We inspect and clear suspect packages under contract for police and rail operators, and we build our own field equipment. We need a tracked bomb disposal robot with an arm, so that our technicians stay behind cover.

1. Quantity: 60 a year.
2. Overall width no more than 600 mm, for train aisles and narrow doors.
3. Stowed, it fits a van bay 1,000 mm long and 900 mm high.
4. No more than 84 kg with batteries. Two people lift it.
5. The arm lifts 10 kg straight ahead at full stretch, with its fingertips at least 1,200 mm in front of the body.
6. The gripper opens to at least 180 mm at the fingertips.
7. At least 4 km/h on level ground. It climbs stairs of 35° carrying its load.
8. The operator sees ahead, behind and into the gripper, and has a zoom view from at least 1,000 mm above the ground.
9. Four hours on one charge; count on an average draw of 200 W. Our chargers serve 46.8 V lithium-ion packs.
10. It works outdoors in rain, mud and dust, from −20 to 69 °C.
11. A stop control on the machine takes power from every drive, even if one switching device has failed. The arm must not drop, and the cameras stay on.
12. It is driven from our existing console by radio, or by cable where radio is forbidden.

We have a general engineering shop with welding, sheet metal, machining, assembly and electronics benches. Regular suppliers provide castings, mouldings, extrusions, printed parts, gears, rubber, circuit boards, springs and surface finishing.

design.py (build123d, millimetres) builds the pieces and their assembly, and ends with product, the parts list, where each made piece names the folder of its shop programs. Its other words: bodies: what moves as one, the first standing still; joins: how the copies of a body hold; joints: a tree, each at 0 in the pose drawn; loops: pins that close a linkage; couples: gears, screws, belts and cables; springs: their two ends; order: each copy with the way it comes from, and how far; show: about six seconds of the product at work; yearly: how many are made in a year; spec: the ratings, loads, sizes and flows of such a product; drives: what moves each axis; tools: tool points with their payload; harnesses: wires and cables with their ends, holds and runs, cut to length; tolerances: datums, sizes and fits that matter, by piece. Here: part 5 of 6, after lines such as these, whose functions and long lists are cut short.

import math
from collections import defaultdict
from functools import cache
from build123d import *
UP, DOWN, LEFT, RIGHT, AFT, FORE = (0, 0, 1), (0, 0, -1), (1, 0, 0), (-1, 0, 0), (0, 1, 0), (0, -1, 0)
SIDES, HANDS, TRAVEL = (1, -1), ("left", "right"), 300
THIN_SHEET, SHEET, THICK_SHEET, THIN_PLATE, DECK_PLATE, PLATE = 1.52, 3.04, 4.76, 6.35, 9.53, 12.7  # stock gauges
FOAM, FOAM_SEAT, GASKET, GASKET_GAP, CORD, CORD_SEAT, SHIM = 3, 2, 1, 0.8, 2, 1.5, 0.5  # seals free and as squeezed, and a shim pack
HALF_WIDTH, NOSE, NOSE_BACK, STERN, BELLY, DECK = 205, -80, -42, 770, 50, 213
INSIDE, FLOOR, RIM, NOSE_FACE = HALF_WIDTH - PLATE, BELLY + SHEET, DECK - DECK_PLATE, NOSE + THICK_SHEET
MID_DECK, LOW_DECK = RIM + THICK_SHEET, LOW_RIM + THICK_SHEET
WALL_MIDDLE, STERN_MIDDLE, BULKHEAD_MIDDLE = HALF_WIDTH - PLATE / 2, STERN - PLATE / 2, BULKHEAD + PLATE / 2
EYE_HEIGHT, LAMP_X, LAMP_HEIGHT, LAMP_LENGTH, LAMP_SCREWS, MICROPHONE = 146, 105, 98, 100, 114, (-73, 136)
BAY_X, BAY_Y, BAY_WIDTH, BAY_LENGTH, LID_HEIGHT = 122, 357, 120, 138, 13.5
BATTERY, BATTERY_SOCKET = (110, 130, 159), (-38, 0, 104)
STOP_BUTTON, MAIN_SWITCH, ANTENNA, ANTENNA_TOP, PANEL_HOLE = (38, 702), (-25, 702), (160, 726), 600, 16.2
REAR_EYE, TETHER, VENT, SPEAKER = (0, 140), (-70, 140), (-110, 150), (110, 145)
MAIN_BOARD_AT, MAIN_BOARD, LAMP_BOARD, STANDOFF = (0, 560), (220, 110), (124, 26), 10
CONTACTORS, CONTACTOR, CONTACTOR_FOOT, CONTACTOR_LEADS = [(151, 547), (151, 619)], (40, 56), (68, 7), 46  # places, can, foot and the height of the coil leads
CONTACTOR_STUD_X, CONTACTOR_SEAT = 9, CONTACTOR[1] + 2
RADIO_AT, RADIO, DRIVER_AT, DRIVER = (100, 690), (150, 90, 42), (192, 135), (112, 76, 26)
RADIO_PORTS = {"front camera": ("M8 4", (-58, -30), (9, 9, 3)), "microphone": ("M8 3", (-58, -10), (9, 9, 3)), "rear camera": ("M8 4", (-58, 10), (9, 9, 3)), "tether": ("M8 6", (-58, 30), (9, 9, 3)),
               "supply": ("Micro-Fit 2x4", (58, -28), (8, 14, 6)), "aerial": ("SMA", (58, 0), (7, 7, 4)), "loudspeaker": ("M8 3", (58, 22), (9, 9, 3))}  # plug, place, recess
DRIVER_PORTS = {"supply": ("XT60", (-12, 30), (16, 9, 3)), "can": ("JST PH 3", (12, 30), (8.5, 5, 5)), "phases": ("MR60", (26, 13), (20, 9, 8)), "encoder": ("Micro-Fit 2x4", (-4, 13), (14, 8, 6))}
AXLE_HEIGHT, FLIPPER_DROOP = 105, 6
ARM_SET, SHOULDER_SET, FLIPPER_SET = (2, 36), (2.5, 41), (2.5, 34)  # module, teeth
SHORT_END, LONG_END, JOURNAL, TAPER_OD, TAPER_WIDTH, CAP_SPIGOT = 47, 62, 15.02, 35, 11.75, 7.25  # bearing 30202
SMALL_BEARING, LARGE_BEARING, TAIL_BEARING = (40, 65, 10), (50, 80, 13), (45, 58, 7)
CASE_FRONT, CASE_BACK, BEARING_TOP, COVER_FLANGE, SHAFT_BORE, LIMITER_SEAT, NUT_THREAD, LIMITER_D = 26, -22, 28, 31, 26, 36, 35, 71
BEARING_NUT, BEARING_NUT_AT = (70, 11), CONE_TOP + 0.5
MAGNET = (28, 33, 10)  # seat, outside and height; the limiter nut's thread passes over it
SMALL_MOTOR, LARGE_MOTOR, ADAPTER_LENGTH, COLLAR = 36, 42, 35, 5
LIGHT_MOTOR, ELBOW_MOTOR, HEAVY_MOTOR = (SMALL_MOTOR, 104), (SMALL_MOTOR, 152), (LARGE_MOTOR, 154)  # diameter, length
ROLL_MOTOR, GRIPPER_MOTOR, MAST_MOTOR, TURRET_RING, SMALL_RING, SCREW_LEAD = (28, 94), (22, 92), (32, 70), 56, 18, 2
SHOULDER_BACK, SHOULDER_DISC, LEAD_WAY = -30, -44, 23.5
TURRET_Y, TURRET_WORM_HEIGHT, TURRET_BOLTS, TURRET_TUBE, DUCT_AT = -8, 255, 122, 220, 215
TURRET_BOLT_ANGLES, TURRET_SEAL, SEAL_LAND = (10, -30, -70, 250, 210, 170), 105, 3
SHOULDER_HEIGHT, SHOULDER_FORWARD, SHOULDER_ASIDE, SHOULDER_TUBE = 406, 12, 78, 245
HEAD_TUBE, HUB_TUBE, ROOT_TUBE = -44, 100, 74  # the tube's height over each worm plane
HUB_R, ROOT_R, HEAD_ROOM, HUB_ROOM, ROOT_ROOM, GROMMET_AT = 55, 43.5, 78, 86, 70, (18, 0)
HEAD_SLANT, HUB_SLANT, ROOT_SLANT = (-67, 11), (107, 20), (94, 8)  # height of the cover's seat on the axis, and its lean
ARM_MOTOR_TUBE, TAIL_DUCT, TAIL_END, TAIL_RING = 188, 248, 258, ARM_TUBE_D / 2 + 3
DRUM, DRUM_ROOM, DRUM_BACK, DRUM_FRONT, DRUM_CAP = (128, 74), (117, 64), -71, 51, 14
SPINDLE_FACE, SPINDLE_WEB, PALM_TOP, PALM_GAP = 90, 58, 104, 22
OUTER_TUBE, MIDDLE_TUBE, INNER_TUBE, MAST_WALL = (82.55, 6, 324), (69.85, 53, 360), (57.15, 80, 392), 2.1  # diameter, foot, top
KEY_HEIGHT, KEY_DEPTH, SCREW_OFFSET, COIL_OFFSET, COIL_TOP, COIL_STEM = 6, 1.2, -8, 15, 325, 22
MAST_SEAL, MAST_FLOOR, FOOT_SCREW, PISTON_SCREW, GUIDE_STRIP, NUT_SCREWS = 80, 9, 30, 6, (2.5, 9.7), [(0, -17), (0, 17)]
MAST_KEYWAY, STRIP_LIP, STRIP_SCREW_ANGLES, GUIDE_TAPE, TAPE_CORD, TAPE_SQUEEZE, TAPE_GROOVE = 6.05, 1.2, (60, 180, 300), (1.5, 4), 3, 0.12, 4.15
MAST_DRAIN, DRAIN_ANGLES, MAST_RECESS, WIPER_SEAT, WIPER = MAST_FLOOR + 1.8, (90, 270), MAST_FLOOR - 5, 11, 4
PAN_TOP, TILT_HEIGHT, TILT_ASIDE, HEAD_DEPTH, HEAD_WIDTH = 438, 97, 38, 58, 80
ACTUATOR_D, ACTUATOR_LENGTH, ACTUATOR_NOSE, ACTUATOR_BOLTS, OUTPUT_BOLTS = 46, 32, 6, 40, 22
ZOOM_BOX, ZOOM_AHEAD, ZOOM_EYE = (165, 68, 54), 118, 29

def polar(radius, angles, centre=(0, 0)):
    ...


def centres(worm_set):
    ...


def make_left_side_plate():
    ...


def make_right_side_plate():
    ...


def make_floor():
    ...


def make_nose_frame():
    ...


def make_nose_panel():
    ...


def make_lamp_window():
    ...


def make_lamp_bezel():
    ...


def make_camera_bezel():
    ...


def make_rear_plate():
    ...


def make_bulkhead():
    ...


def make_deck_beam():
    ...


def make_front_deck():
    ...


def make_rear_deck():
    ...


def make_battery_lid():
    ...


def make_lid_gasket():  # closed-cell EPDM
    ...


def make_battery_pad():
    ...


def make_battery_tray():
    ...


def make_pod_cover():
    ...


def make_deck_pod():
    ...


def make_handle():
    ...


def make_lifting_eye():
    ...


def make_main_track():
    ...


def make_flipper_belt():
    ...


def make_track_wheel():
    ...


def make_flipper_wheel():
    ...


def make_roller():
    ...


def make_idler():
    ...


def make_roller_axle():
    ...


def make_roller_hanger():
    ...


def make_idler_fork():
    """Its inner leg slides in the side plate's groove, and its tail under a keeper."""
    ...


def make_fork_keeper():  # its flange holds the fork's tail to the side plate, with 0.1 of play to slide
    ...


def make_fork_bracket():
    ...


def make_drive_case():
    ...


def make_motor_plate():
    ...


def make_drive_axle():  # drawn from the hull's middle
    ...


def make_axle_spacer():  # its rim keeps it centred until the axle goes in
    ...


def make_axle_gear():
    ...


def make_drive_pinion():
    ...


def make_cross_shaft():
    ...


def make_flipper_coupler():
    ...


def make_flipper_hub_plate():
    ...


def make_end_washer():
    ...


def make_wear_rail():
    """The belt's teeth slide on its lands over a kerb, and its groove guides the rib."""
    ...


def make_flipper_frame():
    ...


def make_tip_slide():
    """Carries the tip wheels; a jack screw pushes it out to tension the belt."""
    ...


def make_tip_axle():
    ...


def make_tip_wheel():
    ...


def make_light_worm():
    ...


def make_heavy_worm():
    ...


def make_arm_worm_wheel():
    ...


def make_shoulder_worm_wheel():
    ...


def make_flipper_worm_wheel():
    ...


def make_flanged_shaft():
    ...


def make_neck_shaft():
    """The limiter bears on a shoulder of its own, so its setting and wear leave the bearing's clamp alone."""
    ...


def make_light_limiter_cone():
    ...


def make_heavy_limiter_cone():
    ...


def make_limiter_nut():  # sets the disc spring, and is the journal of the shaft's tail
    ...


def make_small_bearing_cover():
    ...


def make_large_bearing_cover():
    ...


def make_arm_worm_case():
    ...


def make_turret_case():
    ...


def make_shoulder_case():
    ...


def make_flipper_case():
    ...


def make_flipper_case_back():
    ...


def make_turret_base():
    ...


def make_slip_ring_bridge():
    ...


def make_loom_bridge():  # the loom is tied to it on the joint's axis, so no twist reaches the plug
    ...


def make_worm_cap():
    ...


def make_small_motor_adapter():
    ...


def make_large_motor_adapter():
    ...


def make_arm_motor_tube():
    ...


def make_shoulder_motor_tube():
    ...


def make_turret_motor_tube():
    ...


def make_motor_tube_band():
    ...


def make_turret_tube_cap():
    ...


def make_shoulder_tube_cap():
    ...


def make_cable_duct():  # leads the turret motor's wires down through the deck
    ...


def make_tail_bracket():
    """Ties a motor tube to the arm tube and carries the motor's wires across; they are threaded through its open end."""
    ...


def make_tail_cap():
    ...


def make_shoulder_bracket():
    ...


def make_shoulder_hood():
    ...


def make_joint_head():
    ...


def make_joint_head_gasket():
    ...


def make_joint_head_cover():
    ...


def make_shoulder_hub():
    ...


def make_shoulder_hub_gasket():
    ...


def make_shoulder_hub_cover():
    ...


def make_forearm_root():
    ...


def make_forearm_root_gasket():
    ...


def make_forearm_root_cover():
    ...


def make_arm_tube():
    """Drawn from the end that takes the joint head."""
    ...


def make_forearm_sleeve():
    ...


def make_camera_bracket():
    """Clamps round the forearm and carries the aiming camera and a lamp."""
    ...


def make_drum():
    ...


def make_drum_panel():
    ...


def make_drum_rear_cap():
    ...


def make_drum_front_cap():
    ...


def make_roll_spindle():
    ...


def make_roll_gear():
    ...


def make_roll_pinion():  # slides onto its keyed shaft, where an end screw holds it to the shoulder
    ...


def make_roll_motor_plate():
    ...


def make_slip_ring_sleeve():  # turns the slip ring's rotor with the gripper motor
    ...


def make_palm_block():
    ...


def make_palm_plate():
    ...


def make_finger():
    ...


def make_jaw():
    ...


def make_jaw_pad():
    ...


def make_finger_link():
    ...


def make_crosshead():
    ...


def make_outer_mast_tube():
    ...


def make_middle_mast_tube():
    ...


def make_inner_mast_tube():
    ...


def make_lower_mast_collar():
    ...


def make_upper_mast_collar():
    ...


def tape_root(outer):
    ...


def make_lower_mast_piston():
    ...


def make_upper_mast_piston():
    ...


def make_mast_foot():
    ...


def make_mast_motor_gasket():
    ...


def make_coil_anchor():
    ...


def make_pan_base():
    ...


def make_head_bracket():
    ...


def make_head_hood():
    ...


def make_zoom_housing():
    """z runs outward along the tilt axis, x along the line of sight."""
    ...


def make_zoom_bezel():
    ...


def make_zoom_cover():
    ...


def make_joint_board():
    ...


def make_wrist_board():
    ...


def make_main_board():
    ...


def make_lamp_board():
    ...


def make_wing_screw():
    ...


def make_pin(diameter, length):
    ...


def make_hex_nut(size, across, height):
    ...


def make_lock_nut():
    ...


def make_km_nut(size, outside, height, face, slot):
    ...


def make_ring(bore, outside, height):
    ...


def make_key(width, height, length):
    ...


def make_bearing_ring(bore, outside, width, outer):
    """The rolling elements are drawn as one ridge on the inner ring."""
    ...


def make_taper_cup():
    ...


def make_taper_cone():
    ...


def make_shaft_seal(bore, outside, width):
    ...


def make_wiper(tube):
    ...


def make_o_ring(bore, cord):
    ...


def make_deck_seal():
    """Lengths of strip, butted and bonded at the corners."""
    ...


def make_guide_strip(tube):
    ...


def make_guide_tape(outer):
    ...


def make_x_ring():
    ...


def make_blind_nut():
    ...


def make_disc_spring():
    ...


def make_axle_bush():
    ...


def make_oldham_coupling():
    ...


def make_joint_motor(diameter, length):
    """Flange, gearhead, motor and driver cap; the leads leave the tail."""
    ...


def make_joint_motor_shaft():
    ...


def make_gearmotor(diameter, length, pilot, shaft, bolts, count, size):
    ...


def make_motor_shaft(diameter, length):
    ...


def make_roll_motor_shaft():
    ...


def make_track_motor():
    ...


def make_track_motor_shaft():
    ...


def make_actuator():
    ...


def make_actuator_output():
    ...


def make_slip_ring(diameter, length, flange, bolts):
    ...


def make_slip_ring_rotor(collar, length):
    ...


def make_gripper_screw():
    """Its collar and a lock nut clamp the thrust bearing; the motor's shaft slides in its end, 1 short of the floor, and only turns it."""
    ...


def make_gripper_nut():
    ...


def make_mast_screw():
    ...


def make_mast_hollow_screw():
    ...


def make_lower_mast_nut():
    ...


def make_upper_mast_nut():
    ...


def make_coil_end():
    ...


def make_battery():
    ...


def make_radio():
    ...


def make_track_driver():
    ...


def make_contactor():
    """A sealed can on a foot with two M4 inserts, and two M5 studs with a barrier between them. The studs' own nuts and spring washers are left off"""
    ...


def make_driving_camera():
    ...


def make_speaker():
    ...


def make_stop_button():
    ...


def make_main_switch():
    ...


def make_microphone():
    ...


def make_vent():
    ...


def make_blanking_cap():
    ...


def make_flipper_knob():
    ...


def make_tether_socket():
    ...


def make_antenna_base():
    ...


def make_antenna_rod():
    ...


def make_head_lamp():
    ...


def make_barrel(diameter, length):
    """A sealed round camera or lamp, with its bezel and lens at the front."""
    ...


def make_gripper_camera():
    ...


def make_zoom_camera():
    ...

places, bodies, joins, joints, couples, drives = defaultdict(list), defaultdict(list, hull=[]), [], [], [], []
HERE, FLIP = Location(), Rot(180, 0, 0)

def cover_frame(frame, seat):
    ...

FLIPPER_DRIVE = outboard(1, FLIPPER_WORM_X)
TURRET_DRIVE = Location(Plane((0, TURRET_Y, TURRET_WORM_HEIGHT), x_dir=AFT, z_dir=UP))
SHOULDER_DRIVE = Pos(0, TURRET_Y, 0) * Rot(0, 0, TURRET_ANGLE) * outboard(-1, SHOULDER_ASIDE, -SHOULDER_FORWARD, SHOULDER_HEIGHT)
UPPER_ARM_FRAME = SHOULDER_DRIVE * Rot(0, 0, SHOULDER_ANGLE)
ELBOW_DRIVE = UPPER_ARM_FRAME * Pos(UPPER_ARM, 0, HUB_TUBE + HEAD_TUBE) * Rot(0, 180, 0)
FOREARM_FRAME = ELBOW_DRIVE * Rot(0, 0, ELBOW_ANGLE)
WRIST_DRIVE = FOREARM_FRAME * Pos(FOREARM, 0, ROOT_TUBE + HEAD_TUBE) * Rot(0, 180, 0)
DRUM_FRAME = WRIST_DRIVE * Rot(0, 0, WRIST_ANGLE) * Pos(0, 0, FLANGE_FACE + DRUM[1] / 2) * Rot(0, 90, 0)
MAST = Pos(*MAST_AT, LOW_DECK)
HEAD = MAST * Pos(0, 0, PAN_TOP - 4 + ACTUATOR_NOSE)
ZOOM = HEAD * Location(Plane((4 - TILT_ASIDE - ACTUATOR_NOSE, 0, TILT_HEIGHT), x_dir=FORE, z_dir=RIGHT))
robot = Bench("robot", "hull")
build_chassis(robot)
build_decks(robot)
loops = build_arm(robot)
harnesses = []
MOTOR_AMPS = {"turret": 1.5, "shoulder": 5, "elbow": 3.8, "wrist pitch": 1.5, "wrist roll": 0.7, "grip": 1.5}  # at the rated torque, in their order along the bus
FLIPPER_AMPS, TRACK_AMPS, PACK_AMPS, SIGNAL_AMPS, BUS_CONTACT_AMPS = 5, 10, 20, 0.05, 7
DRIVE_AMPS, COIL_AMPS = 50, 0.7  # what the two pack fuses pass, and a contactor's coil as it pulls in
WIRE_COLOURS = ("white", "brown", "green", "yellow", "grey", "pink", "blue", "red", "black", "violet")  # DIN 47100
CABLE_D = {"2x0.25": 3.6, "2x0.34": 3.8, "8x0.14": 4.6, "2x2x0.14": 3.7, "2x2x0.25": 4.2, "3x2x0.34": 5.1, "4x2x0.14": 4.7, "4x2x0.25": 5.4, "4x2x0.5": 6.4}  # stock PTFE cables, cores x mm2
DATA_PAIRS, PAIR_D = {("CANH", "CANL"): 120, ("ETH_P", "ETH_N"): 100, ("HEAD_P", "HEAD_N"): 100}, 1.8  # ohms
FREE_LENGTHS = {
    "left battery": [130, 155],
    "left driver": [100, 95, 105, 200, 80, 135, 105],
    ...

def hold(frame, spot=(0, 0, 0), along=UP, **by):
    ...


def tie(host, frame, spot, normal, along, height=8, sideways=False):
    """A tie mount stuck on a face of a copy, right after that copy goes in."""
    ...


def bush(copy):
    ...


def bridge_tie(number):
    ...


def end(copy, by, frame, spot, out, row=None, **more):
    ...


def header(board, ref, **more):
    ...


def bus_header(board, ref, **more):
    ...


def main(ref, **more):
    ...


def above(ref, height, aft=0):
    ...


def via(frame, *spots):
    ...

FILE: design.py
def lane(sill, x, *stations):
    """Ties on the bulkhead's sill and along the floor."""
    return {"sill": tie("Bulkhead-1", HERE, (sill, BULKHEAD_MIDDLE, FLOOR + 17), UP, AFT, sideways=True)} | {f"tie {k}": tie("Floor-1", HERE, (x, y, FLOOR), UP, AFT) for k, y in enumerate(stations, 1)}


def lintel(x, **more):
    return {"lintel": tie("Bulkhead-1", HERE, (x, BULKHEAD_MIDDLE, RIM - 19), DOWN, AFT, 9, True) | more}


def harness(name, after, ends, holds, runs, conductors, bare=(), cover="sleeve"):
    """Single wires run in a sleeve, but for the runs that are listed as bare because they twist or bend tightly."""
    lengths, laid = iter(FREE_LENGTHS[name]), []
    for run in runs:
        laid.append([word for k, stop in enumerate(run, 1) for word in ([stop, next(lengths)] if isinstance(stop, str) and k < len(run) else [stop])])
    wires, cables = ([row for row in conductors if isinstance(row, kind)] for kind in (list, dict))
    laid = [{"via": run, "cover": cover} if wires and k not in bare else run for k, run in enumerate(laid)]
    harnesses.append({"name": name, "after": after, "ends": ends, "holds": holds, "runs": laid, "wires": wires, "cables": cables})


def single_wires(start, stop, *rows):
    return [[net, f"{start}.{a}", f"{stop}.{b}", size, amps] for net, a, b, size, amps in rows]


def wire_pair(start, stop, pins, amps, size):
    return single_wires(start, stop, *((net, pin, k, f"{size} {colour} PTFE", amps) for k, (pin, net), colour in zip((1, 2), pins.items(), ("red", "black"))))


def loom(start, stop, *rows):
    """A row is net, pin, pin, wire gauge and amps."""
    return single_wires(start, stop, *((net, a, b, f"AWG{gauge} {colour} PTFE", amps) for (net, a, b, gauge, amps), colour in zip(rows, WIRE_COLOURS)))


def amps_from(name):
    """What the bus carries into a joint, with this motor and all beyond it at their ratings."""
    return round(sum(list(MOTOR_AMPS.values())[list(MOTOR_AMPS).index(name):]), 1)


def bus_loom(start, stop, amps, network=True, rail="VM", logic="+12V"):
    table = [(rail, 18, amps / 2), (rail, 18, amps / 2), (logic, 24, 0.8), ("CANH", 26, SIGNAL_AMPS), ("ETH_P", 26, SIGNAL_AMPS),
             ("GND", 18, amps / 2), ("GND", 18, amps / 2), ("GND", 24, 0.8), ("CANL", 26, SIGNAL_AMPS), ("ETH_N", 26, SIGNAL_AMPS)]
    return loom(start, stop, *((net, pin, pin, gauge, load) for pin, (net, gauge, load) in enumerate(table, 1) if network or net[:3] != "ETH"))


def motor_loom(start, stop, amps):
    table = [("VMOT", 22, amps / 2), ("VMOT", 22, amps / 2), ("CANH", 26, SIGNAL_AMPS), ("GND", 22, amps / 2), ("GND", 22, amps / 2), ("CANL", 26, SIGNAL_AMPS)]
    return loom(start, stop, *((net, pin, pin, gauge, load) for pin, (net, gauge, load) in enumerate(table, 1)))


def light_loom(start, stop, pins, amps=1, gauge=26):
    """From the pins that are named with their nets to pins 1, 2 and so on."""
    return loom(start, stop, *((net, pin, k, gauge, SIGNAL_AMPS if net.startswith(("CAN", "HEAD", "ETH")) else amps) for k, (pin, net) in enumerate(pins.items(), 1)))


def cable(kind, diameter, wires, colours=WIRE_COLOURS):
    start, stop = (pin.split(".")[0] for pin in wires[0][1:3])
    cores = [[net, a.split(".")[1], b.split(".")[1], colour, amps] for (net, a, b, _, amps), colour in zip(wires, colours)]
    return [{"kind": kind, "d": diameter, "from": start, "to": stop, "cores": cores}]


def data_pairs(wires):
    """A loom's data pairs, each with its impedance, and its other wires."""
    pairs = [(two, ohms) for nets, ohms in DATA_PAIRS.items() if (two := [wire for wire in wires if wire[0] in nets])]
    return pairs, [wire for wire in wires if not any(wire in two for two, _ in pairs)]

def twisted(wires):
    """A loom in which each data pair is a length of unjacketed twisted pair."""
    pairs, conductors = data_pairs(wires)
    for two, ohms in pairs:
        conductors += cable(f"1x2x0.14 PTFE torsion twisted pair {ohms} ohm", PAIR_D, two, [wire[3].split()[1] for wire in two])
    return conductors


def jacketed(section, wires):
    """The connections of a loom as the cores of one stock cable. With data it is stranded in pairs, and each supply is paired with a return."""
    pairs, others = data_pairs(wires)
    if not pairs:
        return cable(f"{len(wires)}x{section} PTFE cable", CABLE_D[f"{len(wires)}x{section}"], wires)
    supplies, returns = ([wire for wire in others if (wire[0] == "GND") == earthed] for earthed in (False, True))
    cores = [wire for two in [*(two for two, _ in pairs), *zip(supplies, returns)] for wire in two] + returns[len(supplies):]
    size = f"{math.ceil(len(cores) / 2)}x2x{section}"
    return cable(f"{size} PTFE twisted pair cable {min(ohms for _, ohms in pairs)} ohm", CABLE_D[size], cores)


def ready_made(kind, diameter, start, stop):
    return [{"kind": kind, "d": diameter, "from": start, "to": stop, "amps": 0.3}]


def wire_hull():
    closed, radio = "Button screw M5x12-1", Pos(*RADIO_AT, FLOOR + RADIO[2])

    def port(name, **more):
        by, spot, _ = RADIO_PORTS[name]
        return end("Radio-1", by, radio, (*spot, 0), UP, AFT, keyed="labelled", **more)

    for number, (side, hand) in enumerate(zip(SIDES, HANDS), 1):
        inlet, supply, can, driver, motor = f"J{number}", f"J{2 + number}", f"J{9 + number}", f"Track driver-{number}", f"Track gearmotor-{number}"
        harness(f"{hand} battery", closed, {"main": main(inlet), "pack": end(f"Battery-{number}", "XT60", places["Battery"][number - 1], BATTERY_SOCKET, UP, AFT, keyed="either pack may feed either inlet")},
                lintel(side * 20), [["main", above(inlet, 90, -10), "lintel", [side * 36, BAY_Y + 20, 190], [side * 66, BAY_Y, 195], "pack"]],
                single_wires("main", "pack", ("GND", 1, 1, "AWG12 black silicone", PACK_AMPS), (f"PACK_{hand[0].upper()}", 2, 2, "AWG12 red silicone", PACK_AMPS)), bare=[0])
        sockets = {name: end(driver, by, places["Track driver"][number - 1], (*spot, DRIVER[2]), UP, LEFT) for name, (by, spot, _) in DRIVER_PORTS.items()}
        harness(f"{hand} driver", closed, {"main": main(supply), "main can": main(can), "supply": sockets["supply"], "can": sockets["can"]},
                lane(58 + 14 * side, 36 + 14 * side, 370, 270) | {"fork": hold(HERE, (side * 105, 255 - 35 * (side < 0), 180), (side, -0.6, 0))},
                [["main", above(supply, 58, -22), "sill", "tie 1", "tie 2", *([[50, 225, 100], [56, 250, 165]] if side > 0 else [[15, 240, 85], [-30, 258, 140]]), "fork", "supply"],
                 ["main can", above(can, 62, -30), "sill"], ["fork", "can"]],
                jacketed(0.14, light_loom("main can", "can", {1: "CANH", 2: "CANL", 3: "GND"}, SIGNAL_AMPS))
                + single_wires("main", "supply", ("GND", 1, 1, "AWG14 black silicone", TRACK_AMPS), (f"TRACK_{hand[0].upper()}", 2, 2, "AWG14 red silicone", TRACK_AMPS)))
        phases, encoder = ({"motor": end(motor, "lead", HERE, (side * 99, sockets[name]["at"][1], AXLE_HEIGHT + 38), UP, AFT), "driver": sockets[name]} for name in ("phases", "encoder"))
        harness(f"{hand} track phases", closed, phases, {}, [["motor", "driver"]],
                single_wires("motor", "driver", *((f"{hand} {net}", k, k, f"AWG14 {colour} silicone", TRACK_AMPS) for k, net, colour in zip((1, 2, 3), "UVW", ("brown", "black", "grey")))), bare=[0])
        harness(f"{hand} track encoder", closed, encoder, {}, [["motor", "driver"]],
                jacketed(0.14, light_loom("motor", "driver", {k: f"{hand} {net}" for k, net in enumerate(("+5V", "0V", "A", "B", "Z", "TEMP", "BRAKE+", "BRAKE-"), 1)}, 0.4)))

    harness("flipper bus", closed, {"main": main("J6"), "board": header("Joint board-1", "J1")}, lane(-66, -36, 340, 215, 90),
            [["main", above("J6", 50, -22), "sill", "tie 1", "tie 2", "tie 3", [-54, 40, 66], [-58, 22, 75], "board"]],
            jacketed(0.5, bus_loom("main", "board", FLIPPER_AMPS, network=False, rail="VM_FLIP>VM", logic="12V_FLIP>+12V")))
    harness("flipper motor", closed, {"board": header("Joint board-1", "J3"), "motor": end("Heavy gearmotor-1", "lead", places["Heavy gearmotor"][0], (0, LARGE_MOTOR / 2, HEAVY_MOTOR[1] - 11), AFT, UP)},
            {f"tie {k}": tie("Flipper case-1", FLIPPER_DRIVE, (x, 66, CASE_BACK), DOWN, LEFT) for k, x in enumerate((-15, 50), 1)},
            [["board", [-56, -28, 100], [-44, -42, 140], "tie 1", "tie 2", [-36, 210, 161], "motor"]], jacketed(0.34, motor_loom("board", "motor", FLIPPER_AMPS)))
    harness("lamps", closed, {"main": main("J12"), "left": header("Lamp board-1", "J1"), "right": header("Lamp board-2", "J1")},
            lane(-82, -51, 350, 235, 120) | {"tie 4": tie("Floor-1", HERE, (-72, -15, FLOOR), UP, AFT)},
            [["main", above("J12", 45, -25), "sill", "tie 1", "tie 2", "tie 3", [-66, 50, 57], "tie 4", [-90, -40, 85], "right"],
             ["tie 4", [-45, -48, 70], [10, -52, 72], [70, -40, 80], "left"]],
            jacketed(0.25, light_loom("main", "left", {1: "12V_LAMPS>+12V", 2: "LAMP"}, 0.2)) + jacketed(0.25, light_loom("main", "right", {3: "12V_LAMPS>+12V", 4: "LAMP"}, 0.2)))
    harness("front camera", closed, {"camera": end("Driving camera-2", "lead", HERE, (25, NOSE_FACE + 8, EYE_HEIGHT), LEFT), "radio": port("front camera")},
            {"tie 0": tie("Floor-1", HERE, (48, 60, FLOOR), UP, AFT)} | lane(2, 0, 190, 325),
            [["camera", [62, -52, 125], [66, -35, 75], [56, 10, 61], "tie 0", "tie 1", "tie 2", "sill", [-2, 540, 120], [25, 625, 160], "radio"]], ready_made("camera cable", 3.2, "camera", "radio"))
    harness("microphone", closed, {"microphone": end("Microphone-1", "lead", HERE, (MICROPHONE[0], NOSE + 14, MICROPHONE[1]), AFT), "radio": port("microphone")},
            lane(-12, -14, 190, 325) | {"tie 0": tie("Track gearmotor-2", HERE, (-72, 54, AXLE_HEIGHT + 40), UP, AFT)},
            [["microphone", "tie 0", [-52, 100, 140], [-28, 140, 80], "tie 1", "tie 2", "sill", [-7, 540, 126], [15, 640, 168], "radio"]], ready_made("audio cable", 2.6, "microphone", "radio"))
    for name, copy, spot, kind in (("rear camera", "Driving camera-1", (REAR_EYE[0], STERN - THICK_SHEET - 15, REAR_EYE[1]), "camera cable"), ("tether", "Tether socket-1", (TETHER[0], STERN - 22, TETHER[1]), "network cable"),
                                   ("loudspeaker", "Loudspeaker-1", (SPEAKER[0], STERN - THICK_SHEET - 18, SPEAKER[1]), "audio cable")):
        harness(name, closed, {"unit": end(copy, "lead", HERE, spot, FORE), "radio": port(name)}, {}, [["unit", "radio"]], ready_made(kind, 3.2, "unit", "radio"))

    harness("radio", closed, {"main": main("J9"), "radio": port("supply")}, {}, [["main", above("J9", 70, 12), "radio"]],
            jacketed(0.25, light_loom("main", "radio", dict(enumerate(("12V_RADIO", "CANH", "ETH_P", "HEAD_P", "GND", "CANL", "ETH_N", "HEAD_N"), 1)), 2)))
    harness("aerial", closed, {"base": end("Antenna base-1", "SMA", HERE, (*ANTENNA, LOW_DECK - 18), DOWN), "radio": port("aerial")}, {}, [["base", [150, 715, 125], [135, 690, 150], "radio"]],
            ready_made("coax RG178", 1.8, "base", "radio"))
    for name, copy, spot, ref, pins in (("main switch", "Main switch-1", MAIN_SWITCH, "J13", {1: "FUSED", 2: "VSW"}), ("stop button", "Emergency stop button-1", STOP_BUTTON, "J14", {1: "VSW", 3: "COILS"})):
        harness(name, closed, {"main": main(ref), "switch": end(copy, "spade 2.8", HERE, (spot[0], spot[1] - 7.5, LOW_DECK - 24), FORE, LEFT, pitch=5)}, {},
                [["main", above(ref, 90, -12), "switch"]], jacketed(0.34, light_loom("main", "switch", pins, 2)))

    def stud(number, side, out):
        return end(f"Drive contactor-{number}", "ring M5", places["Drive contactor"][number - 1], (side * CONTACTOR_STUD_X, 0, CONTACTOR_SEAT), out, UP)

    # Each stud takes one crimped lug with a shrink sleeve, under a spring washer and nut; those on the board are angled up by 45 degrees.
    for name, net, start, stop in (("feed", "VBAT", main("J15", by="ring M5", out=[1, 0, 1]), stud(1, -1, RIGHT)), ("link", "VLINK", stud(1, 1, AFT), stud(2, 1, FORE)),
                                   ("return", "VDRIVE", stud(2, -1, RIGHT), main("J16", by="ring M5", out=[0.8, 0.6, 1]))):
        harness(f"contactor {name}", closed, {"from": start, "to": stop}, {}, [["from", "to"]], single_wires("from", "to", (net, 1, 1, "10 mm2 red silicone", DRIVE_AMPS)), bare=[0])
    for number, (ref, before, behind) in enumerate((("J17", "VSW", "K1_OPEN"), ("J18", "K1_OPEN", "BOTH_OPEN")), 1):
        leads = end(f"Drive contactor-{number}", "lead", places["Drive contactor"][number - 1], (-CONTACTOR[0] / 2, 0, CONTACTOR_LEADS), RIGHT, AFT)
        harness(f"contactor {number} coil", closed, {"main": main(ref), "unit": leads}, {}, [["main", "unit"]],
                loom("main", "unit", ("COILS", 1, 1, 22, COIL_AMPS), ("ENABLE", 2, 2, 22, COIL_AMPS), (before, 3, 3, 22, SIGNAL_AMPS), (behind, 4, 4, 22, SIGNAL_AMPS)))


def wire_mast():
    closed, drive, sight = "Button screw M5x12-1", ("VM_HEAD", "GND", "CANH", "CANL"), ("12V_HEAD", "GND", "HEAD_P", "HEAD_N")
    pan, tilt = HEAD * Pos(0, 0, -ACTUATOR_NOSE - ACTUATOR_LENGTH), ZOOM * Pos(0, 0, -ACTUATOR_NOSE - ACTUATOR_LENGTH)
    harness("mast motor", closed, {"main": main("J8"), "motor": end("Mast gearmotor-1", "Micro-Fit 2x2", MAST, (SCREW_OFFSET, 0, MAST_RECESS - GASKET_GAP - MAST_MOTOR[1]), DOWN, LEFT)}, {},
            [["main", above("J8", 55, 20), [-110, 690, 75], "motor"]], jacketed(0.25, light_loom("main", "motor", {1: "VM_MAST", 4: "GND", 3: "CANH", 6: "CANL"})))
    # The spiral cable's own tail runs on to the main board, and gets its housing once it is through the mast's floor.
    harness("mast foot", closed, {"main": main("J7", fitted_in_place=True), "coil": end("Spiral cable end-1", "lead", MAST, (COIL_OFFSET, 0, MAST_FLOOR - COIL_STEM), DOWN)}, {},
            [["main", above("J7", 65, 20), [-105, 690, 105], "coil"]], jacketed(0.14, light_loom("main", "coil", dict(zip((1, 6, 4, 9, 3, 8, 5, 10), drive + sight)))))
    harness("mast top", "Coil anchor-1", {"coil": end("Spiral cable end-2", "solder", MAST, (COIL_OFFSET, 0, COIL_TOP + COIL_STEM), UP, AFT, pitch=1.2, fitted_in_place=True), "pan": end("Servo actuator-1", "lead", pan, (17, 0, 0), DOWN, AFT),
                                         "ring": end("Small slip ring-1", "lead", pan, (0, 0, -4), DOWN, AFT)}, {},
            [["coil", *via(MAST, (6, side * 19, COIL_TOP + 42), (-14, side * 10, COIL_TOP + 52)), unit] for side, unit in zip(SIDES, ("ring", "pan"))],
            twisted(light_loom("coil", "ring", dict(enumerate(drive + sight, 1)))) + twisted(light_loom("coil", "pan", dict(enumerate(drive, 1)), 0.5)))
    harness("camera head", "@zoom camera", {"ring": end("Small slip ring rotor-1", "lead", pan, (0, 0, SMALL_RING + 2), UP, AFT), "tilt": end("Servo actuator-2", "solder", tilt, (0, -17, 0), DOWN, LEFT, pitch=1.5),
                                            "camera": end("Zoom camera-1", "JST GH 4", ZOOM, (34, -12, 36), RIGHT, AFT)}, {"tie": tie("Head bracket-1", HEAD, (4 - TILT_ASIDE, 0, 45), LEFT, UP)},
            [["ring", *via(HEAD, (-4, 0, 16)), "tie", *via(HEAD, (0, 0, 66), (20, 0, 84), (0, 0, TILT_HEIGHT)), *via(ZOOM, (0, 0, 8), (8, -8, 32)), "camera"], ["tie", *via(HEAD, (0, 6, 64), (10, 4, 74)), "tilt"]],
            twisted(light_loom("ring", "tilt", dict(enumerate(drive, 1)), 0.5)) + twisted(light_loom("ring", "camera", dict(enumerate(sight, 5)), 0.6)))
    harness("head lamp", "@zoom camera", {"camera": end("Zoom camera-1", "JST GH 2", ZOOM, (34, 10, 44), RIGHT, AFT), "lamp": end("Head lamp-1", "lead", ZOOM, (0, ZOOM_BOX[1] / 2 - 13, ZOOM_EYE), FORE, LEFT)}, {},
            [["camera", "lamp"]], wire_pair("camera", "lamp", {1: "HEAD_LAMP", 2: "GND"}, 0.25, "AWG26"), bare=[0])


def wire_arm():
    turret, axis = TURRET_DRIVE, centres(ARM_SET)
    under, bridge = RIM - TURRET_WORM_HEIGHT, "@turret slip ring"

    def deck_ties(x, *stations):
        return {f"tie {k}": tie("Front deck-1", HERE, (x, y, RIM), DOWN, AFT) for k, y in enumerate(stations, 1)}

    def shaft(frame, top):
        return [*via(frame, (11, 20, -60), (2, 6, -60)), "bridge", *via(frame, (0, 0, -20), (0, 0, top))]

    harness("turret bus", bridge, {"board": bus_header("Joint board-2", "J1"), "main": bus_header("Main board-1", "J5", after="@front deck")}, deck_ties(45, 70, 205) | lintel(-42, after="@front deck"),
            [["board", [38, 22, 193], "tie 1", "tie 2", [30, 260, 180], [-10, 370, 150], "lintel", above("J5", 85, -10), "main"]],
            twisted(bus_loom("board", "main", amps_from("turret"), logic="+12V>12V_ARM")))
    harness("turret ring", bridge, {"board": bus_header("Joint board-2", "J2", fitted_in_place=True), "ring": end("Turret slip ring-1", "lead", turret, (0, 0, under), DOWN, LEFT, pitch=1.3)}, {},
            [["board", *via(turret, (13, 26, under - 8), (6, 12, under - 20)), "ring"]], twisted(bus_loom("board", "ring", amps_from("shoulder"))), bare=[0])
    harness("turret motor", bridge, {"board": header("Joint board-2", "J3", fitted_in_place=True), "motor": end("Light gearmotor-1", "lead", places["Light gearmotor"][0], (0, 0, LIGHT_MOTOR[1]), UP, LEFT)}, deck_ties(-axis, 70),
            [["board", [-5, -36, 192], [-42, -15, 193], "tie 1", [-axis, 185, 188], *via(turret, (DUCT_AT, axis, under), (DUCT_AT, axis, -20)), "motor"]], twisted(motor_loom("board", "motor", MOTOR_AMPS["turret"])))

    frame, axis = SHOULDER_DRIVE, centres(SHOULDER_SET)
    harness("turret neck", "Cap screw M6x25-1", {"ring": end("Turret slip ring rotor-1", "lead", turret, (0, 0, under + TURRET_RING + 6), UP, LEFT), "board": bus_header("Joint board-3", "J1")}, {},
            [["ring", *via(frame, (SHOULDER_FORWARD, 60, -SHOULDER_ASIDE), (13, 0, -72)), "board"]], twisted(bus_loom("ring", "board", amps_from("shoulder"))))
    harness("shoulder motor", "Joint board-3", {"board": header("Joint board-3", "J3", fitted_in_place=True),
                                                "motor": end("Heavy gearmotor-2", "lead", places["Heavy gearmotor"][1], (0, 0, HEAVY_MOTOR[1]), UP, LEFT)},
            {"tie": tie("Shoulder bracket-1", frame, (-8, 53, SHOULDER_DISC), DOWN, (1, 0.3, 0))},
            [["board", *via(frame, (-26, 0, -64), (-30, 35, -58)), "tie", *via(frame, (22, axis - 3, -40), (30, axis, -25), (LONG_END - 8, axis, -LEAD_WAY), (102, axis, -LEAD_WAY), (248, axis, -24), (268, axis, -12)), "motor"]],
            twisted(motor_loom("board", "motor", MOTOR_AMPS["shoulder"])))

    axis, boards = centres(ARM_SET), ("Joint board-3", "Joint board-4", "Wrist board-1")
    links = (("upper arm", "elbow", SHOULDER_DRIVE, UPPER_ARM_FRAME, ELBOW_DRIVE, HUB_TUBE, "Elbow gearmotor", ELBOW_MOTOR, "Cap screw M6x20-1"),
             ("forearm", "wrist pitch", ELBOW_DRIVE, FOREARM_FRAME, WRIST_DRIVE, ROOT_TUBE, "Light gearmotor", LIGHT_MOTOR, "Drum-1"))
    for k, (name, fed, before, link, drive, height, motor, size, after) in enumerate(links):
        ends = {"from": header(boards[k], "J2", fitted_in_place=True), "to": header(boards[k + 1], "J1", fitted_in_place=True), "feed": header(boards[k + 1], "J3", fitted_in_place=True),
                "motor": end(f"{motor}-{len(places[motor])}", "lead", places[motor][-1], (0, 0, size[1]), UP, LEFT)}
        holds = {"bridge": bridge_tie(k + 1), "root": bush(f"Cable bush 5-{k + 1}"), "head": bush(f"Cable bush 6-{k + 1}")}
        runs = [["from", *shaft(before, height - 30), *via(link, (8, 0, height - 8), (25, 0, height)), "root"],
                ["root", *via(drive, (TAIL_DUCT, -6, HEAD_TUBE - 6), (150, -6, HEAD_TUBE - 6)), "head", *via(drive, (31, -3, -50), (24, -16, -62)), "to"],
                ["head", *via(drive, (26, -3, -48), (8, -11, -55), (-12, -16, -59)), "feed"],
                ["head", *via(drive, (150, 6, HEAD_TUBE + 6), (TAIL_DUCT - 20, 2, HEAD_TUBE + 2), (TAIL_DUCT, 0.3 * axis, 0.7 * HEAD_TUBE), (TAIL_DUCT, 0.7 * axis, 0.3 * HEAD_TUBE)), "motor"]]
        wires = twisted(motor_loom("feed", "motor", MOTOR_AMPS[fed])) + twisted(bus_loom("from", "to", amps_from(fed), network=name != "forearm"))
        if name == "forearm":
            ends["camera"] = end("Aiming camera-1", "M8 4", places["Aiming camera"][0], (0, -11, 0), DOWN, after="Grommet-1", fitted_in_place=True)
            cover = cover_frame(link, ROOT_SLANT)
            holds["grommet"] = hold(cover, (*GROMMET_AT, SHEET + 0.5), by="Grommet-1", after="Grommet-1")
            runs += [["bridge", *via(before, (-5, 2, -20), (-5, 2, 50)), *via(cover, (*GROMMET_AT, -8)), "grommet"], ["grommet", *via(cover, (*GROMMET_AT, 14)), *via(link, (60, -22, 160)), "camera"]]
            wires += twisted(light_loom("from", "camera", {3: "+12V", 8: "GND", 5: "ETH_P", 10: "ETH_N"}, 0.6))
        harness(name, after, ends, holds, runs, wires, bare=[0, 4])

    for name, copy, spot, out, x in (("gripper camera", "Gripper camera", (-28, 0, 25), RIGHT, -11), ("arm lamp", "Arm lamp", (0, 0, 0), DOWN, 11)):
        harness(name, "Grommet-1", {"unit": end(f"{copy}-1", "lead", places[copy][0], spot, out), "port": end("Aiming camera-1", f"M8 {4 if x < 0 else 3}", places["Aiming camera"][0], (x, 8, 0), DOWN, keyed="female")}, {},
                [["unit", "port"]], ready_made("camera cable", 3.2, "unit", "port"))

    frame, drive = DRUM_FRAME, ("VTOOL", "GND", "CANH", "CANL")
    floor = DRUM_BACK - DRUM_CAP + 3
    harness("drum", "Cap screw M3x16-1", {"board": header("Wrist board-1", "J2"), "roll": end("Roll gearmotor-1", "lead", places["Roll gearmotor"][0], (0, 0, -ROLL_MOTOR[1]), DOWN, LEFT),
                                          "ring": end("Small slip ring-2", "lead", frame, (6.2, 0, floor + 9), LEFT, AFT)},
            {"bridge": bridge_tie(3), "tie": tie("Drum-1", frame, (DRUM_ROOM[1] / 2, 0, -44), RIGHT, DOWN, sideways=True)},
            [["board", *shaft(WRIST_DRIVE, 40), *via(frame, (24, 0, -16)), "tie", "ring"], ["tie", *via(frame, (18, 22, -76)), "roll"]],
            twisted(light_loom("board", "roll", dict(zip((1, 4, 3, 6), drive)), MOTOR_AMPS["wrist roll"], 24))
            + twisted(light_loom("board", "ring", dict(zip((2, 5, 3, 6), drive)), MOTOR_AMPS["grip"], 24)), bare=[0])
    harness("gripper motor", "Gripper gearmotor-1", {"ring": end("Small slip ring rotor-2", "lead", frame, (0, 0, floor + SMALL_RING + 6), UP, LEFT),
                                                   "motor": end("Gripper gearmotor-1", "solder", frame, (0, 0, SPINDLE_WEB - GRIPPER_MOTOR[1]), DOWN, LEFT, pitch=2)}, {},
            [["ring", *via(frame, *((x, y, floor + SMALL_RING + 12 + 2.4 * k) for k, (x, y) in enumerate(polar(7, range(0, 451, 90))))), "motor"]],
            light_loom("ring", "motor", dict(enumerate(drive, 1)), MOTOR_AMPS["grip"], 24), cover="twisted")


wire_hull()
wire_mast()
wire_arm()

if __name__ == "__main__":
    assembly = Compound(children=[
        *[place * make_floor() for place in places["Floor"]],  # Floor
        *[place * make_flipper_case() for place in places["Flipper case"]],  # Flipper case
        *[place * make_small_bearing_cover() for place in places["Small bearing cover"]],  # Small bearing cover
        *[place * make_flanged_shaft() for place in places["Flanged shaft"]],  # Flanged shaft
        *[place * make_heavy_limiter_cone() for place in places["Heavy limiter cone"]],  # Heavy limiter cone
        *[place * make_limiter_nut() for place in places["Limiter nut"]],  # Limiter nut
        *[place * make_worm_cap() for place in places["Worm cap"]],  # Worm cap
        *[place * make_large_motor_adapter() for place in places["Large motor adapter"]],  # Large motor adapter
        *[place * make_flipper_case_back() for place in places["Flipper case back"]],  # Flipper case back
        *[place * make_joint_board() for place in places["Joint board"]],  # Joint board
        *[place * make_flipper_coupler() for place in places["Flipper coupler"]],  # Flipper coupler
        *[place * make_cross_shaft() for place in places["Cross shaft"]],  # Cross shaft
        *[place * make_battery_tray() for place in places["Battery tray"]],  # Battery tray
        *[place * make_main_board() for place in places["Main board"]],  # Main board
        *[place * make_left_side_plate() for place in places["Left side plate"]],  # Left side plate
        *[place * make_drive_case() for place in places["Drive case"]],  # Drive case
        *[place * make_axle_spacer() for place in places["Axle spacer"]],  # Axle spacer
        *[place * make_drive_axle() for place in places["Drive axle"]],  # Drive axle
        *[place * make_axle_gear() for place in places["Axle gear"]],  # Axle gear
        *[place * make_motor_plate() for place in places["Motor plate"]],  # Motor plate
        *[place * make_drive_pinion() for place in places["Drive pinion"]],  # Drive pinion
        *[place * make_end_washer() for place in places["End washer"]],  # End washer
        *[place * make_idler_fork() for place in places["Idler fork"]],  # Idler fork
        *[place * make_idler() for place in places["Idler"]],  # Idler
        *[place * make_roller_axle() for place in places["Roller axle"]],  # Roller axle
        *[place * make_fork_bracket() for place in places["Fork bracket"]],  # Fork bracket
        *[place * make_fork_keeper() for place in places["Fork keeper"]],  # Fork keeper
        *[place * make_roller_hanger() for place in places["Roller hanger"]],  # Roller hanger
        *[place * make_roller() for place in places["Roller"]],  # Roller
        *[place * make_right_side_plate() for place in places["Right side plate"]],  # Right side plate
        *[place * make_bulkhead() for place in places["Bulkhead"]],  # Bulkhead
        *[place * make_deck_beam() for place in places["Deck beam"]],  # Deck beam
        *[place * make_rear_plate() for place in places["Rear plate"]],  # Rear plate
        *[place * make_camera_bezel() for place in places["Camera bezel"]],  # Camera bezel
        *[place * make_lifting_eye() for place in places["Lifting eye"]],  # Lifting eye
        *[place * make_nose_panel() for place in places["Nose panel"]],  # Nose panel
        *[place * make_lamp_window() for place in places["Lamp window"]],  # Lamp window
        *[place * make_lamp_bezel() for place in places["Lamp bezel"]],  # Lamp bezel
        *[place * make_lamp_board() for place in places["Lamp board"]],  # Lamp board
        *[place * make_nose_frame() for place in places["Nose frame"]],  # Nose frame
        *[place * make_track_wheel() for place in places["Track wheel"]],  # Track wheel
        *[place * make_flipper_wheel() for place in places["Flipper wheel"]],  # Flipper wheel
        *[place * make_tip_slide() for place in places["Tip slide"]],  # Tip slide
        *[place * make_tip_axle() for place in places["Tip axle"]],  # Tip axle
        *[place * make_tip_wheel() for place in places["Tip wheel"]],  # Tip wheel
        *[place * make_flipper_frame() for place in places["Flipper frame"]],  # Flipper frame
        *[place * make_wear_rail() for place in places["Wear rail"]],  # Wear rail
        *[place * make_flipper_hub_plate() for place in places["Flipper hub plate"]],  # Flipper hub plate
        *[place * make_turret_case() for place in places["Turret case"]],  # Turret case
        *[place * make_large_bearing_cover() for place in places["Large bearing cover"]],  # Large bearing cover
        *[place * make_neck_shaft() for place in places["Neck shaft"]],  # Neck shaft
        *[place * make_light_limiter_cone() for place in places["Light limiter cone"]],  # Light limiter cone
        *[place * make_small_motor_adapter() for place in places["Small motor adapter"]],  # Small motor adapter
        *[place * make_turret_base() for place in places["Turret base"]],  # Turret base
        *[place * make_turret_motor_tube() for place in places["Turret motor tube"]],  # Turret motor tube
        *[place * make_motor_tube_band() for place in places["Motor tube band"]],  # Motor tube band
        *[place * make_turret_tube_cap() for place in places["Turret tube cap"]],  # Turret tube cap
        *[place * make_front_deck() for place in places["Front deck"]],  # Front deck
        *[place * make_cable_duct() for place in places["Cable duct"]],  # Cable duct
        *[place * make_slip_ring_bridge() for place in places["Slip ring bridge"]],  # Slip ring bridge
        *[place * make_deck_pod() for place in places["Deck pod"]],  # Deck pod
        *[place * make_pod_cover() for place in places["Pod cover"]],  # Pod cover
        *[place * make_handle() for place in places["Handle"]],  # Handle
        *[place * make_rear_deck() for place in places["Rear deck"]],  # Rear deck
        *[place * make_mast_foot() for place in places["Mast foot"]],  # Mast foot
        *[place * make_mast_motor_gasket() for place in places["Mast motor gasket"]],  # Mast motor gasket
        *[place * make_lower_mast_piston() for place in places["Lower mast piston"]],  # Lower mast piston
        *[place * make_middle_mast_tube() for place in places["Middle mast tube"]],  # Middle mast tube
        *[place * make_outer_mast_tube() for place in places["Outer mast tube"]],  # Outer mast tube
        *[place * make_lower_mast_collar() for place in places["Lower mast collar"]],  # Lower mast collar
        *[place * make_upper_mast_piston() for place in places["Upper mast piston"]],  # Upper mast piston
        *[place * make_inner_mast_tube() for place in places["Inner mast tube"]],  # Inner mast tube
        *[place * make_upper_mast_collar() for place in places["Upper mast collar"]],  # Upper mast collar
        *[place * make_coil_anchor() for place in places["Coil anchor"]],  # Coil anchor
        *[place * make_pan_base() for place in places["Pan base"]],  # Pan base
        *[place * make_head_bracket() for place in places["Head bracket"]],  # Head bracket
        *[place * make_zoom_housing() for place in places["Zoom housing"]],  # Zoom housing
        *[place * make_zoom_bezel() for place in places["Zoom bezel"]],  # Zoom bezel
        *[place * make_zoom_cover() for place in places["Zoom cover"]],  # Zoom cover
        *[place * make_head_hood() for place in places["Head hood"]],  # Head hood
        *[place * make_battery_lid() for place in places["Battery lid"]],  # Battery lid
        *[place * make_battery_pad() for place in places["Battery pad"]],  # Battery pad
        *[place * make_lid_gasket() for place in places["Lid gasket"]],  # Lid gasket
        *[place * make_shoulder_case() for place in places["Shoulder case"]],  # Shoulder case
        *[place * make_shoulder_bracket() for place in places["Shoulder bracket"]],  # Shoulder bracket
        *[place * make_loom_bridge() for place in places["Loom bridge"]],  # Loom bridge
        *[place * make_shoulder_motor_tube() for place in places["Shoulder motor tube"]],  # Shoulder motor tube
        *[place * make_shoulder_tube_cap() for place in places["Shoulder tube cap"]],  # Shoulder tube cap
        *[place * make_arm_worm_case() for place in places["Arm worm case"]],  # Arm worm case
        *[place * make_joint_head() for place in places["Joint head"]],  # Joint head
        *[place * make_arm_motor_tube() for place in places["Arm motor tube"]],  # Arm motor tube
        *[place * make_arm_tube() for place in places["Arm tube"]],  # Arm tube
        *[place * make_tail_bracket() for place in places["Tail bracket"]],  # Tail bracket
        *[place * make_tail_cap() for place in places["Tail cap"]],  # Tail cap
        *[place * make_shoulder_hub() for place in places["Shoulder hub"]],  # Shoulder hub
        *[place * make_wrist_board() for place in places["Wrist board"]],  # Wrist board
        *[place * make_camera_bracket() for place in places["Camera bracket"]],  # Camera bracket
        *[place * make_forearm_sleeve() for place in places["Forearm sleeve"]],  # Forearm sleeve
        *[place * make_forearm_root() for place in places["Forearm root"]],  # Forearm root
        *[place * make_drum() for place in places["Drum"]],  # Drum
        *[place * make_drum_panel() for place in places["Drum panel"]],  # Drum panel
        *[place * make_drum_front_cap() for place in places["Drum front cap"]],  # Drum front cap
        *[place * make_roll_spindle() for place in places["Roll spindle"]],  # Roll spindle
        *[place * make_roll_gear() for place in places["Roll gear"]],  # Roll gear
        *[place * make_slip_ring_sleeve() for place in places["Slip ring sleeve"]],  # Slip ring sleeve
        *[place * make_roll_motor_plate() for place in places["Roll motor plate"]],  # Roll motor plate
        *[place * make_roll_pinion() for place in places["Roll pinion"]],  # Roll pinion
        *[place * make_palm_block() for place in places["Palm block"]],  # Palm block
        *[place * make_crosshead() for place in places["Crosshead"]],  # Crosshead
        *[place * make_finger() for place in places["Finger"]],  # Finger
        *[place * make_jaw() for place in places["Jaw"]],  # Jaw
        *[place * make_jaw_pad() for place in places["Jaw pad"]],  # Jaw pad
        *[place * make_finger_link() for place in places["Finger link"]],  # Finger link
        *[place * make_palm_plate() for place in places["Palm plate"]],  # Palm plate
        *[place * make_drum_rear_cap() for place in places["Drum rear cap"]],  # Drum rear cap
        *[place * make_shoulder_hood() for place in places["Shoulder hood"]],  # Shoulder hood
        *[place * make_shoulder_hub_gasket() for place in places["Shoulder hub gasket"]],  # Shoulder hub gasket
        *[place * make_shoulder_hub_cover() for place in places["Shoulder hub cover"]],  # Shoulder hub cover
        *[place * make_joint_head_gasket() for place in places["Joint head gasket"]],  # Joint head gasket
        *[place * make_joint_head_cover() for place in places["Joint head cover"]],  # Joint head cover
        *[place * make_forearm_root_gasket() for place in places["Forearm root gasket"]],  # Forearm root gasket
        *[place * make_forearm_root_cover() for place in places["Forearm root cover"]],  # Forearm root cover
        *[place * make_shaft_seal(50, 58, 4) for place in places["Small joint seal"]],  # Small joint seal

        *[place * make_ring(58, 64.8, SHIM) for place in places["Small bearing shim"]],  # Small bearing shim
        *[place * make_bearing_ring(*SMALL_BEARING, True) for place in places["Small crossed roller bearing outer ring"]],  # Small crossed roller bearing outer ring
        *[place * make_bearing_ring(*SMALL_BEARING, False) for place in places["Small crossed roller bearing inner ring"]],  # Small crossed roller bearing inner ring
        *[place * make_ring(40.1, 48, 4) for place in places["Small support ring"]],  # Small support ring
        *[place * make_key(6, 6, 25) for place in places["Key 6x25"]],  # Key 6x25
        *[place * make_light_worm() for place in places["Light worm"]],  # Light worm
        *[place * make_heavy_worm() for place in places["Heavy worm"]],  # Heavy worm
        *[place * make_arm_worm_wheel() for place in places["Arm worm wheel"]],  # Arm worm wheel
        *[place * make_flipper_worm_wheel() for place in places["Flipper worm wheel"]],  # Flipper worm wheel
        *[place * make_shoulder_worm_wheel() for place in places["Shoulder worm wheel"]],  # Shoulder worm wheel
        *[place * make_disc_spring() for place in places["Disc spring"]],  # Disc spring
        *[place * make_lock_nut() for place in places["Lock nut"]],  # Lock nut
        *[place * make_ring(MAGNET[0] + 0.1, *MAGNET[1:]) for place in places["Encoder ring magnet"]],  # Encoder ring magnet
        *[place * make_taper_cup() for place in places["Worm bearing outer ring"]],  # Worm bearing outer ring
        *[place * make_taper_cone() for place in places["Worm bearing inner ring"]],  # Worm bearing inner ring
        *[place * make_ring(28, 34.8, SHIM) for place in places["Worm shim"]],  # Worm shim
        *[place * make_oldham_coupling() for place in places["Oldham coupling"]],  # Oldham coupling
        *[place * make_o_ring(32.6, 1.5) for place in places["O-ring"]],  # O-ring
        *[place * make_joint_motor(*HEAVY_MOTOR) for place in places["Heavy gearmotor"]],  # Heavy gearmotor
        *[place * make_joint_motor_shaft() for place in places["Heavy gearmotor shaft"]],  # Heavy gearmotor shaft
        *[place * make_pin(12, 20) for place in places["Dowel 12x20"]],  # Dowel 12x20
        *[place * make_bearing_ring(*TAIL_BEARING, True) for place in places["Bearing 6809 outer ring"]],  # Bearing 6809 outer ring
        *[place * make_bearing_ring(*TAIL_BEARING, False) for place in places["Bearing 6809 inner ring"]],  # Bearing 6809 inner ring
        *[place * make_ring(3.2, 6, 3) for place in places["Spacer 3"]],  # Spacer 3
        *[place * make_key(8, 7, 45) for place in places["Key 8x45"]],  # Key 8x45
        *[place * make_ring(6.7, 11, 1) for place in places["Sealing washer M6"]],  # Sealing washer M6
        *[place * make_ring(4.6, 9, 1) for place in places["Sealing washer M4"]],  # Sealing washer M4
        *[place * make_radio() for place in places["Radio"]],  # Radio
        *[place * make_hex_nut(3, 5.5, STANDOFF) for place in places["Standoff"]],  # Standoff
        *[place * make_ring(3.6, 7.5, 1) for place in places["Sealing washer M3"]],  # Sealing washer M3
        *[place * make_contactor() for place in places["Drive contactor"]],  # Drive contactor
        *[place * make_shaft_seal(50, 62, 7) for place in places["Axle seal"]],  # Axle seal
        *[place * make_bearing_ring(45, 68, 12, True) for place in places["Bearing 6909 outer ring"]],  # Bearing 6909 outer ring
        *[place * make_bearing_ring(45, 68, 12, False) for place in places["Bearing 6909 inner ring"]],  # Bearing 6909 inner ring
        *[place * make_shaft_seal(25.4, 31.75, 3.2) for place in places["Cross shaft seal"]],  # Cross shaft seal
        *[place * make_axle_bush() for place in places["Axle bush"]],  # Axle bush
        *[place * make_key(6, 6, 14) for place in places["Key 6x14"]],  # Key 6x14
        *[place * make_track_motor() for place in places["Track gearmotor"]],  # Track gearmotor
        *[place * make_track_motor_shaft() for place in places["Track gearmotor shaft"]],  # Track gearmotor shaft
        *[place * make_track_driver() for place in places["Track driver"]],  # Track driver
        *[place * make_pin(10, 50) for place in places["Hardened dowel 10x50"]],  # Hardened dowel 10x50
        *[place * make_pin(6, 20) for place in places["Hardened dowel 6x20"]],  # Hardened dowel 6x20
        *[place * make_pin(5, 12) for place in places["Hardened dowel 5x12"]],  # Hardened dowel 5x12
        *[place * make_pin(4, 12) for place in places["Hardened dowel 4x12"]],  # Hardened dowel 4x12
        *[place * make_bearing_ring(12, 28, 8, True) for place in places["Bearing 6001 outer ring"]],  # Bearing 6001 outer ring
        *[place * make_bearing_ring(12, 28, 8, False) for place in places["Bearing 6001 inner ring"]],  # Bearing 6001 inner ring
        *[place * make_ring(8.4, 16, 3) for place in places["Axle washer"]],  # Axle washer
        *[place * make_hex_nut(8, 13, 6.8) for place in places["Nut M8"]],  # Nut M8
        *[place * make_ring(0, 30.6, 2) for place in places["Camera window"]],  # Camera window
        *[place * make_driving_camera() for place in places["Driving camera"]],  # Driving camera
        *[place * make_tether_socket() for place in places["Tether socket"]],  # Tether socket
        *[place * make_hex_nut(16, 19, 4) for place in places["Panel nut"]],  # Panel nut
        *[place * make_vent() for place in places["Vent"]],  # Vent
        *[place * make_speaker() for place in places["Loudspeaker"]],  # Loudspeaker
        *[place * make_microphone() for place in places["Microphone"]],  # Microphone
        *[place * make_ring(3.2, 6, 4) for place in places["Spacer 4"]],  # Spacer 4
        *[place * make_deck_seal() for place in places["Deck seal"]],  # Deck seal
        *[place * make_main_track() for place in places["Main track"]],  # Main track
        *[place * make_flipper_belt() for place in places["Flipper belt"]],  # Flipper belt
        *[place * make_ring(12.1, 18, 1) for place in places["Tip shim"]],  # Tip shim
        *[place * make_hex_nut(6, 10, 5.2) for place in places["Nut M6"]],  # Nut M6
        *[place * make_flipper_knob() for place in places["Flipper knob"]],  # Flipper knob
        *[place * make_shaft_seal(60, 72, 7) for place in places["Large joint seal"]],  # Large joint seal
        *[place * make_ring(72, 79.8, SHIM) for place in places["Large bearing shim"]],  # Large bearing shim
        *[place * make_bearing_ring(*LARGE_BEARING, True) for place in places["Large crossed roller bearing outer ring"]],  # Large crossed roller bearing outer ring
        *[place * make_bearing_ring(*LARGE_BEARING, False) for place in places["Large crossed roller bearing inner ring"]],  # Large crossed roller bearing inner ring
        *[place * make_km_nut(LARGE_BEARING[0], *BEARING_NUT, 61, 6) for place in places["Bearing nut"]],  # Bearing nut
        *[place * make_shaft_seal(*TAIL_BEARING) for place in places["Tail seal"]],  # Tail seal
        *[place * make_joint_motor(*LIGHT_MOTOR) for place in places["Light gearmotor"]],  # Light gearmotor
        *[place * make_joint_motor_shaft() for place in places["Light gearmotor shaft"]],  # Light gearmotor shaft
        *[place * make_o_ring(TURRET_SEAL, CORD) for place in places["Turret O-ring"]],  # Turret O-ring
        *[place * make_slip_ring(22, TURRET_RING, 34, True) for place in places["Turret slip ring"]],  # Turret slip ring
        *[place * make_slip_ring_rotor(SHAFT_BORE - 0.1, TURRET_RING) for place in places["Turret slip ring rotor"]],  # Turret slip ring rotor
        *[place * make_blind_nut() for place in places["Blind clinch nut"]],  # Blind clinch nut
        *[place * make_stop_button() for place in places["Emergency stop button"]],  # Emergency stop button
        *[place * make_main_switch() for place in places["Main switch"]],  # Main switch
        *[place * make_antenna_base() for place in places["Antenna base"]],  # Antenna base
        *[place * make_blanking_cap() for place in places["Blanking cap"]],  # Blanking cap
        *[place * make_antenna_rod() for place in places["Antenna rod"]],  # Antenna rod
        *[place * make_gearmotor(*MAST_MOTOR, 16, 6, 24, 4, 3) for place in places["Mast gearmotor"]],  # Mast gearmotor
        *[place * make_motor_shaft(6, 19) for place in places["Mast gearmotor shaft"]],  # Mast gearmotor shaft
        *[place * make_mast_screw() for place in places["Mast screw"]],  # Mast screw
        *[place * make_lower_mast_nut() for place in places["Lower mast nut"]],  # Lower mast nut
        *[place * make_mast_hollow_screw() for place in places["Mast hollow screw"]],  # Mast hollow screw
        *[place * make_guide_strip(MIDDLE_TUBE[0]) for place in places["Lower guide strip"]],  # Lower guide strip
        *[place * make_wiper(MIDDLE_TUBE) for place in places["Lower mast wiper"]],  # Lower mast wiper
        *[place * make_pin(6, 20) for place in places["Dowel 6x20"]],  # Dowel 6x20
        *[place * make_upper_mast_nut() for place in places["Upper mast nut"]],  # Upper mast nut
        *[place * make_guide_strip(INNER_TUBE[0]) for place in places["Upper guide strip"]],  # Upper guide strip
        *[place * make_wiper(INNER_TUBE) for place in places["Upper mast wiper"]],  # Upper mast wiper
        *[place * make_o_ring(tape_root(OUTER_TUBE), TAPE_CORD) for place in places["Lower piston O-ring"]],  # Lower piston O-ring
        *[place * make_guide_tape(OUTER_TUBE) for place in places["Lower guide tape"]],  # Lower guide tape
        *[place * make_o_ring(tape_root(MIDDLE_TUBE), TAPE_CORD) for place in places["Upper piston O-ring"]],  # Upper piston O-ring
        *[place * make_guide_tape(MIDDLE_TUBE) for place in places["Upper guide tape"]],  # Upper guide tape
        *[place * make_ring(7, 14, COIL_TOP - MAST_FLOOR - 18) for place in places["Spiral cable"]],  # Spiral cable
        *[place * make_coil_end() for place in places["Spiral cable end"]],  # Spiral cable end
        *[place * make_o_ring(10, 1.5) for place in places["Cable end O-ring"]],  # Cable end O-ring
        *[place * make_actuator() for place in places["Servo actuator"]],  # Servo actuator
        *[place * make_actuator_output() for place in places["Servo actuator output"]],  # Servo actuator output
        *[place * make_x_ring() for place in places["Output X-ring"]],  # Output X-ring
        *[place * make_slip_ring(12.4, SMALL_RING, 22, False) for place in places["Small slip ring"]],  # Small slip ring
        *[place * make_slip_ring_rotor(12.9, SMALL_RING) for place in places["Small slip ring rotor"]],  # Small slip ring rotor
        *[place * make_ring(11, 13, 5) for place in places["Head grommet"]],  # Head grommet
        *[place * make_head_lamp() for place in places["Head lamp"]],  # Head lamp
        *[place * make_zoom_camera() for place in places["Zoom camera"]],  # Zoom camera
        *[place * make_o_ring(MAST_SEAL, CORD) for place in places["Mast O-ring"]],  # Mast O-ring
        *[place * make_ring(5.7, 10, 1) for place in places["Sealing washer M5"]],  # Sealing washer M5
        *[place * make_battery() for place in places["Battery"]],  # Battery
        *[place * make_wing_screw() for place in places["Wing screw"]],  # Wing screw
        *[place * make_joint_motor(*ELBOW_MOTOR) for place in places["Elbow gearmotor"]],  # Elbow gearmotor
        *[place * make_joint_motor_shaft() for place in places["Elbow gearmotor shaft"]],  # Elbow gearmotor shaft
        *[place * make_ring(10, 12, 4) for place in places["Sleeve grommet"]],  # Sleeve grommet
        *[place * make_barrel(46, 96) for place in places["Aiming camera"]],  # Aiming camera
        *[place * make_barrel(36, 50) for place in places["Arm lamp"]],  # Arm lamp
        *[place * make_gripper_camera() for place in places["Gripper camera"]],  # Gripper camera
        *[place * make_key(6, 6, 10) for place in places["Key 6x10"]],  # Key 6x10
        *[place * make_gearmotor(*GRIPPER_MOTOR, 10, 4, 17, 3, 2) for place in places["Gripper gearmotor"]],  # Gripper gearmotor
        *[place * make_motor_shaft(4, 17) for place in places["Gripper gearmotor shaft"]],  # Gripper gearmotor shaft
        *[place * make_gearmotor(*ROLL_MOTOR, 12, 8, 22, 2, 3) for place in places["Roll gearmotor"]],  # Roll gearmotor
        *[place * make_roll_motor_shaft() for place in places["Roll gearmotor shaft"]],  # Roll gearmotor shaft
        *[place * make_ring(2.7, 8, 0.8) for place in places["Pinion washer"]],  # Pinion washer
        *[place * make_ring(3.2, 6, 13) for place in places["Spacer 13"]],  # Spacer 13
        *[place * make_gripper_screw() for place in places["Gripper screw"]],  # Gripper screw
        *[place * make_bearing_ring(10, 26, 12, True) for place in places["Bearing 3000 outer ring"]],  # Bearing 3000 outer ring
        *[place * make_bearing_ring(10, 26, 12, False) for place in places["Bearing 3000 inner ring"]],  # Bearing 3000 inner ring
        *[place * make_km_nut(10, 18, 4, 13.5, 3) for place in places["Gripper screw lock nut"]],  # Gripper screw lock nut
        *[place * make_gripper_nut() for place in places["Gripper nut"]],  # Gripper nut
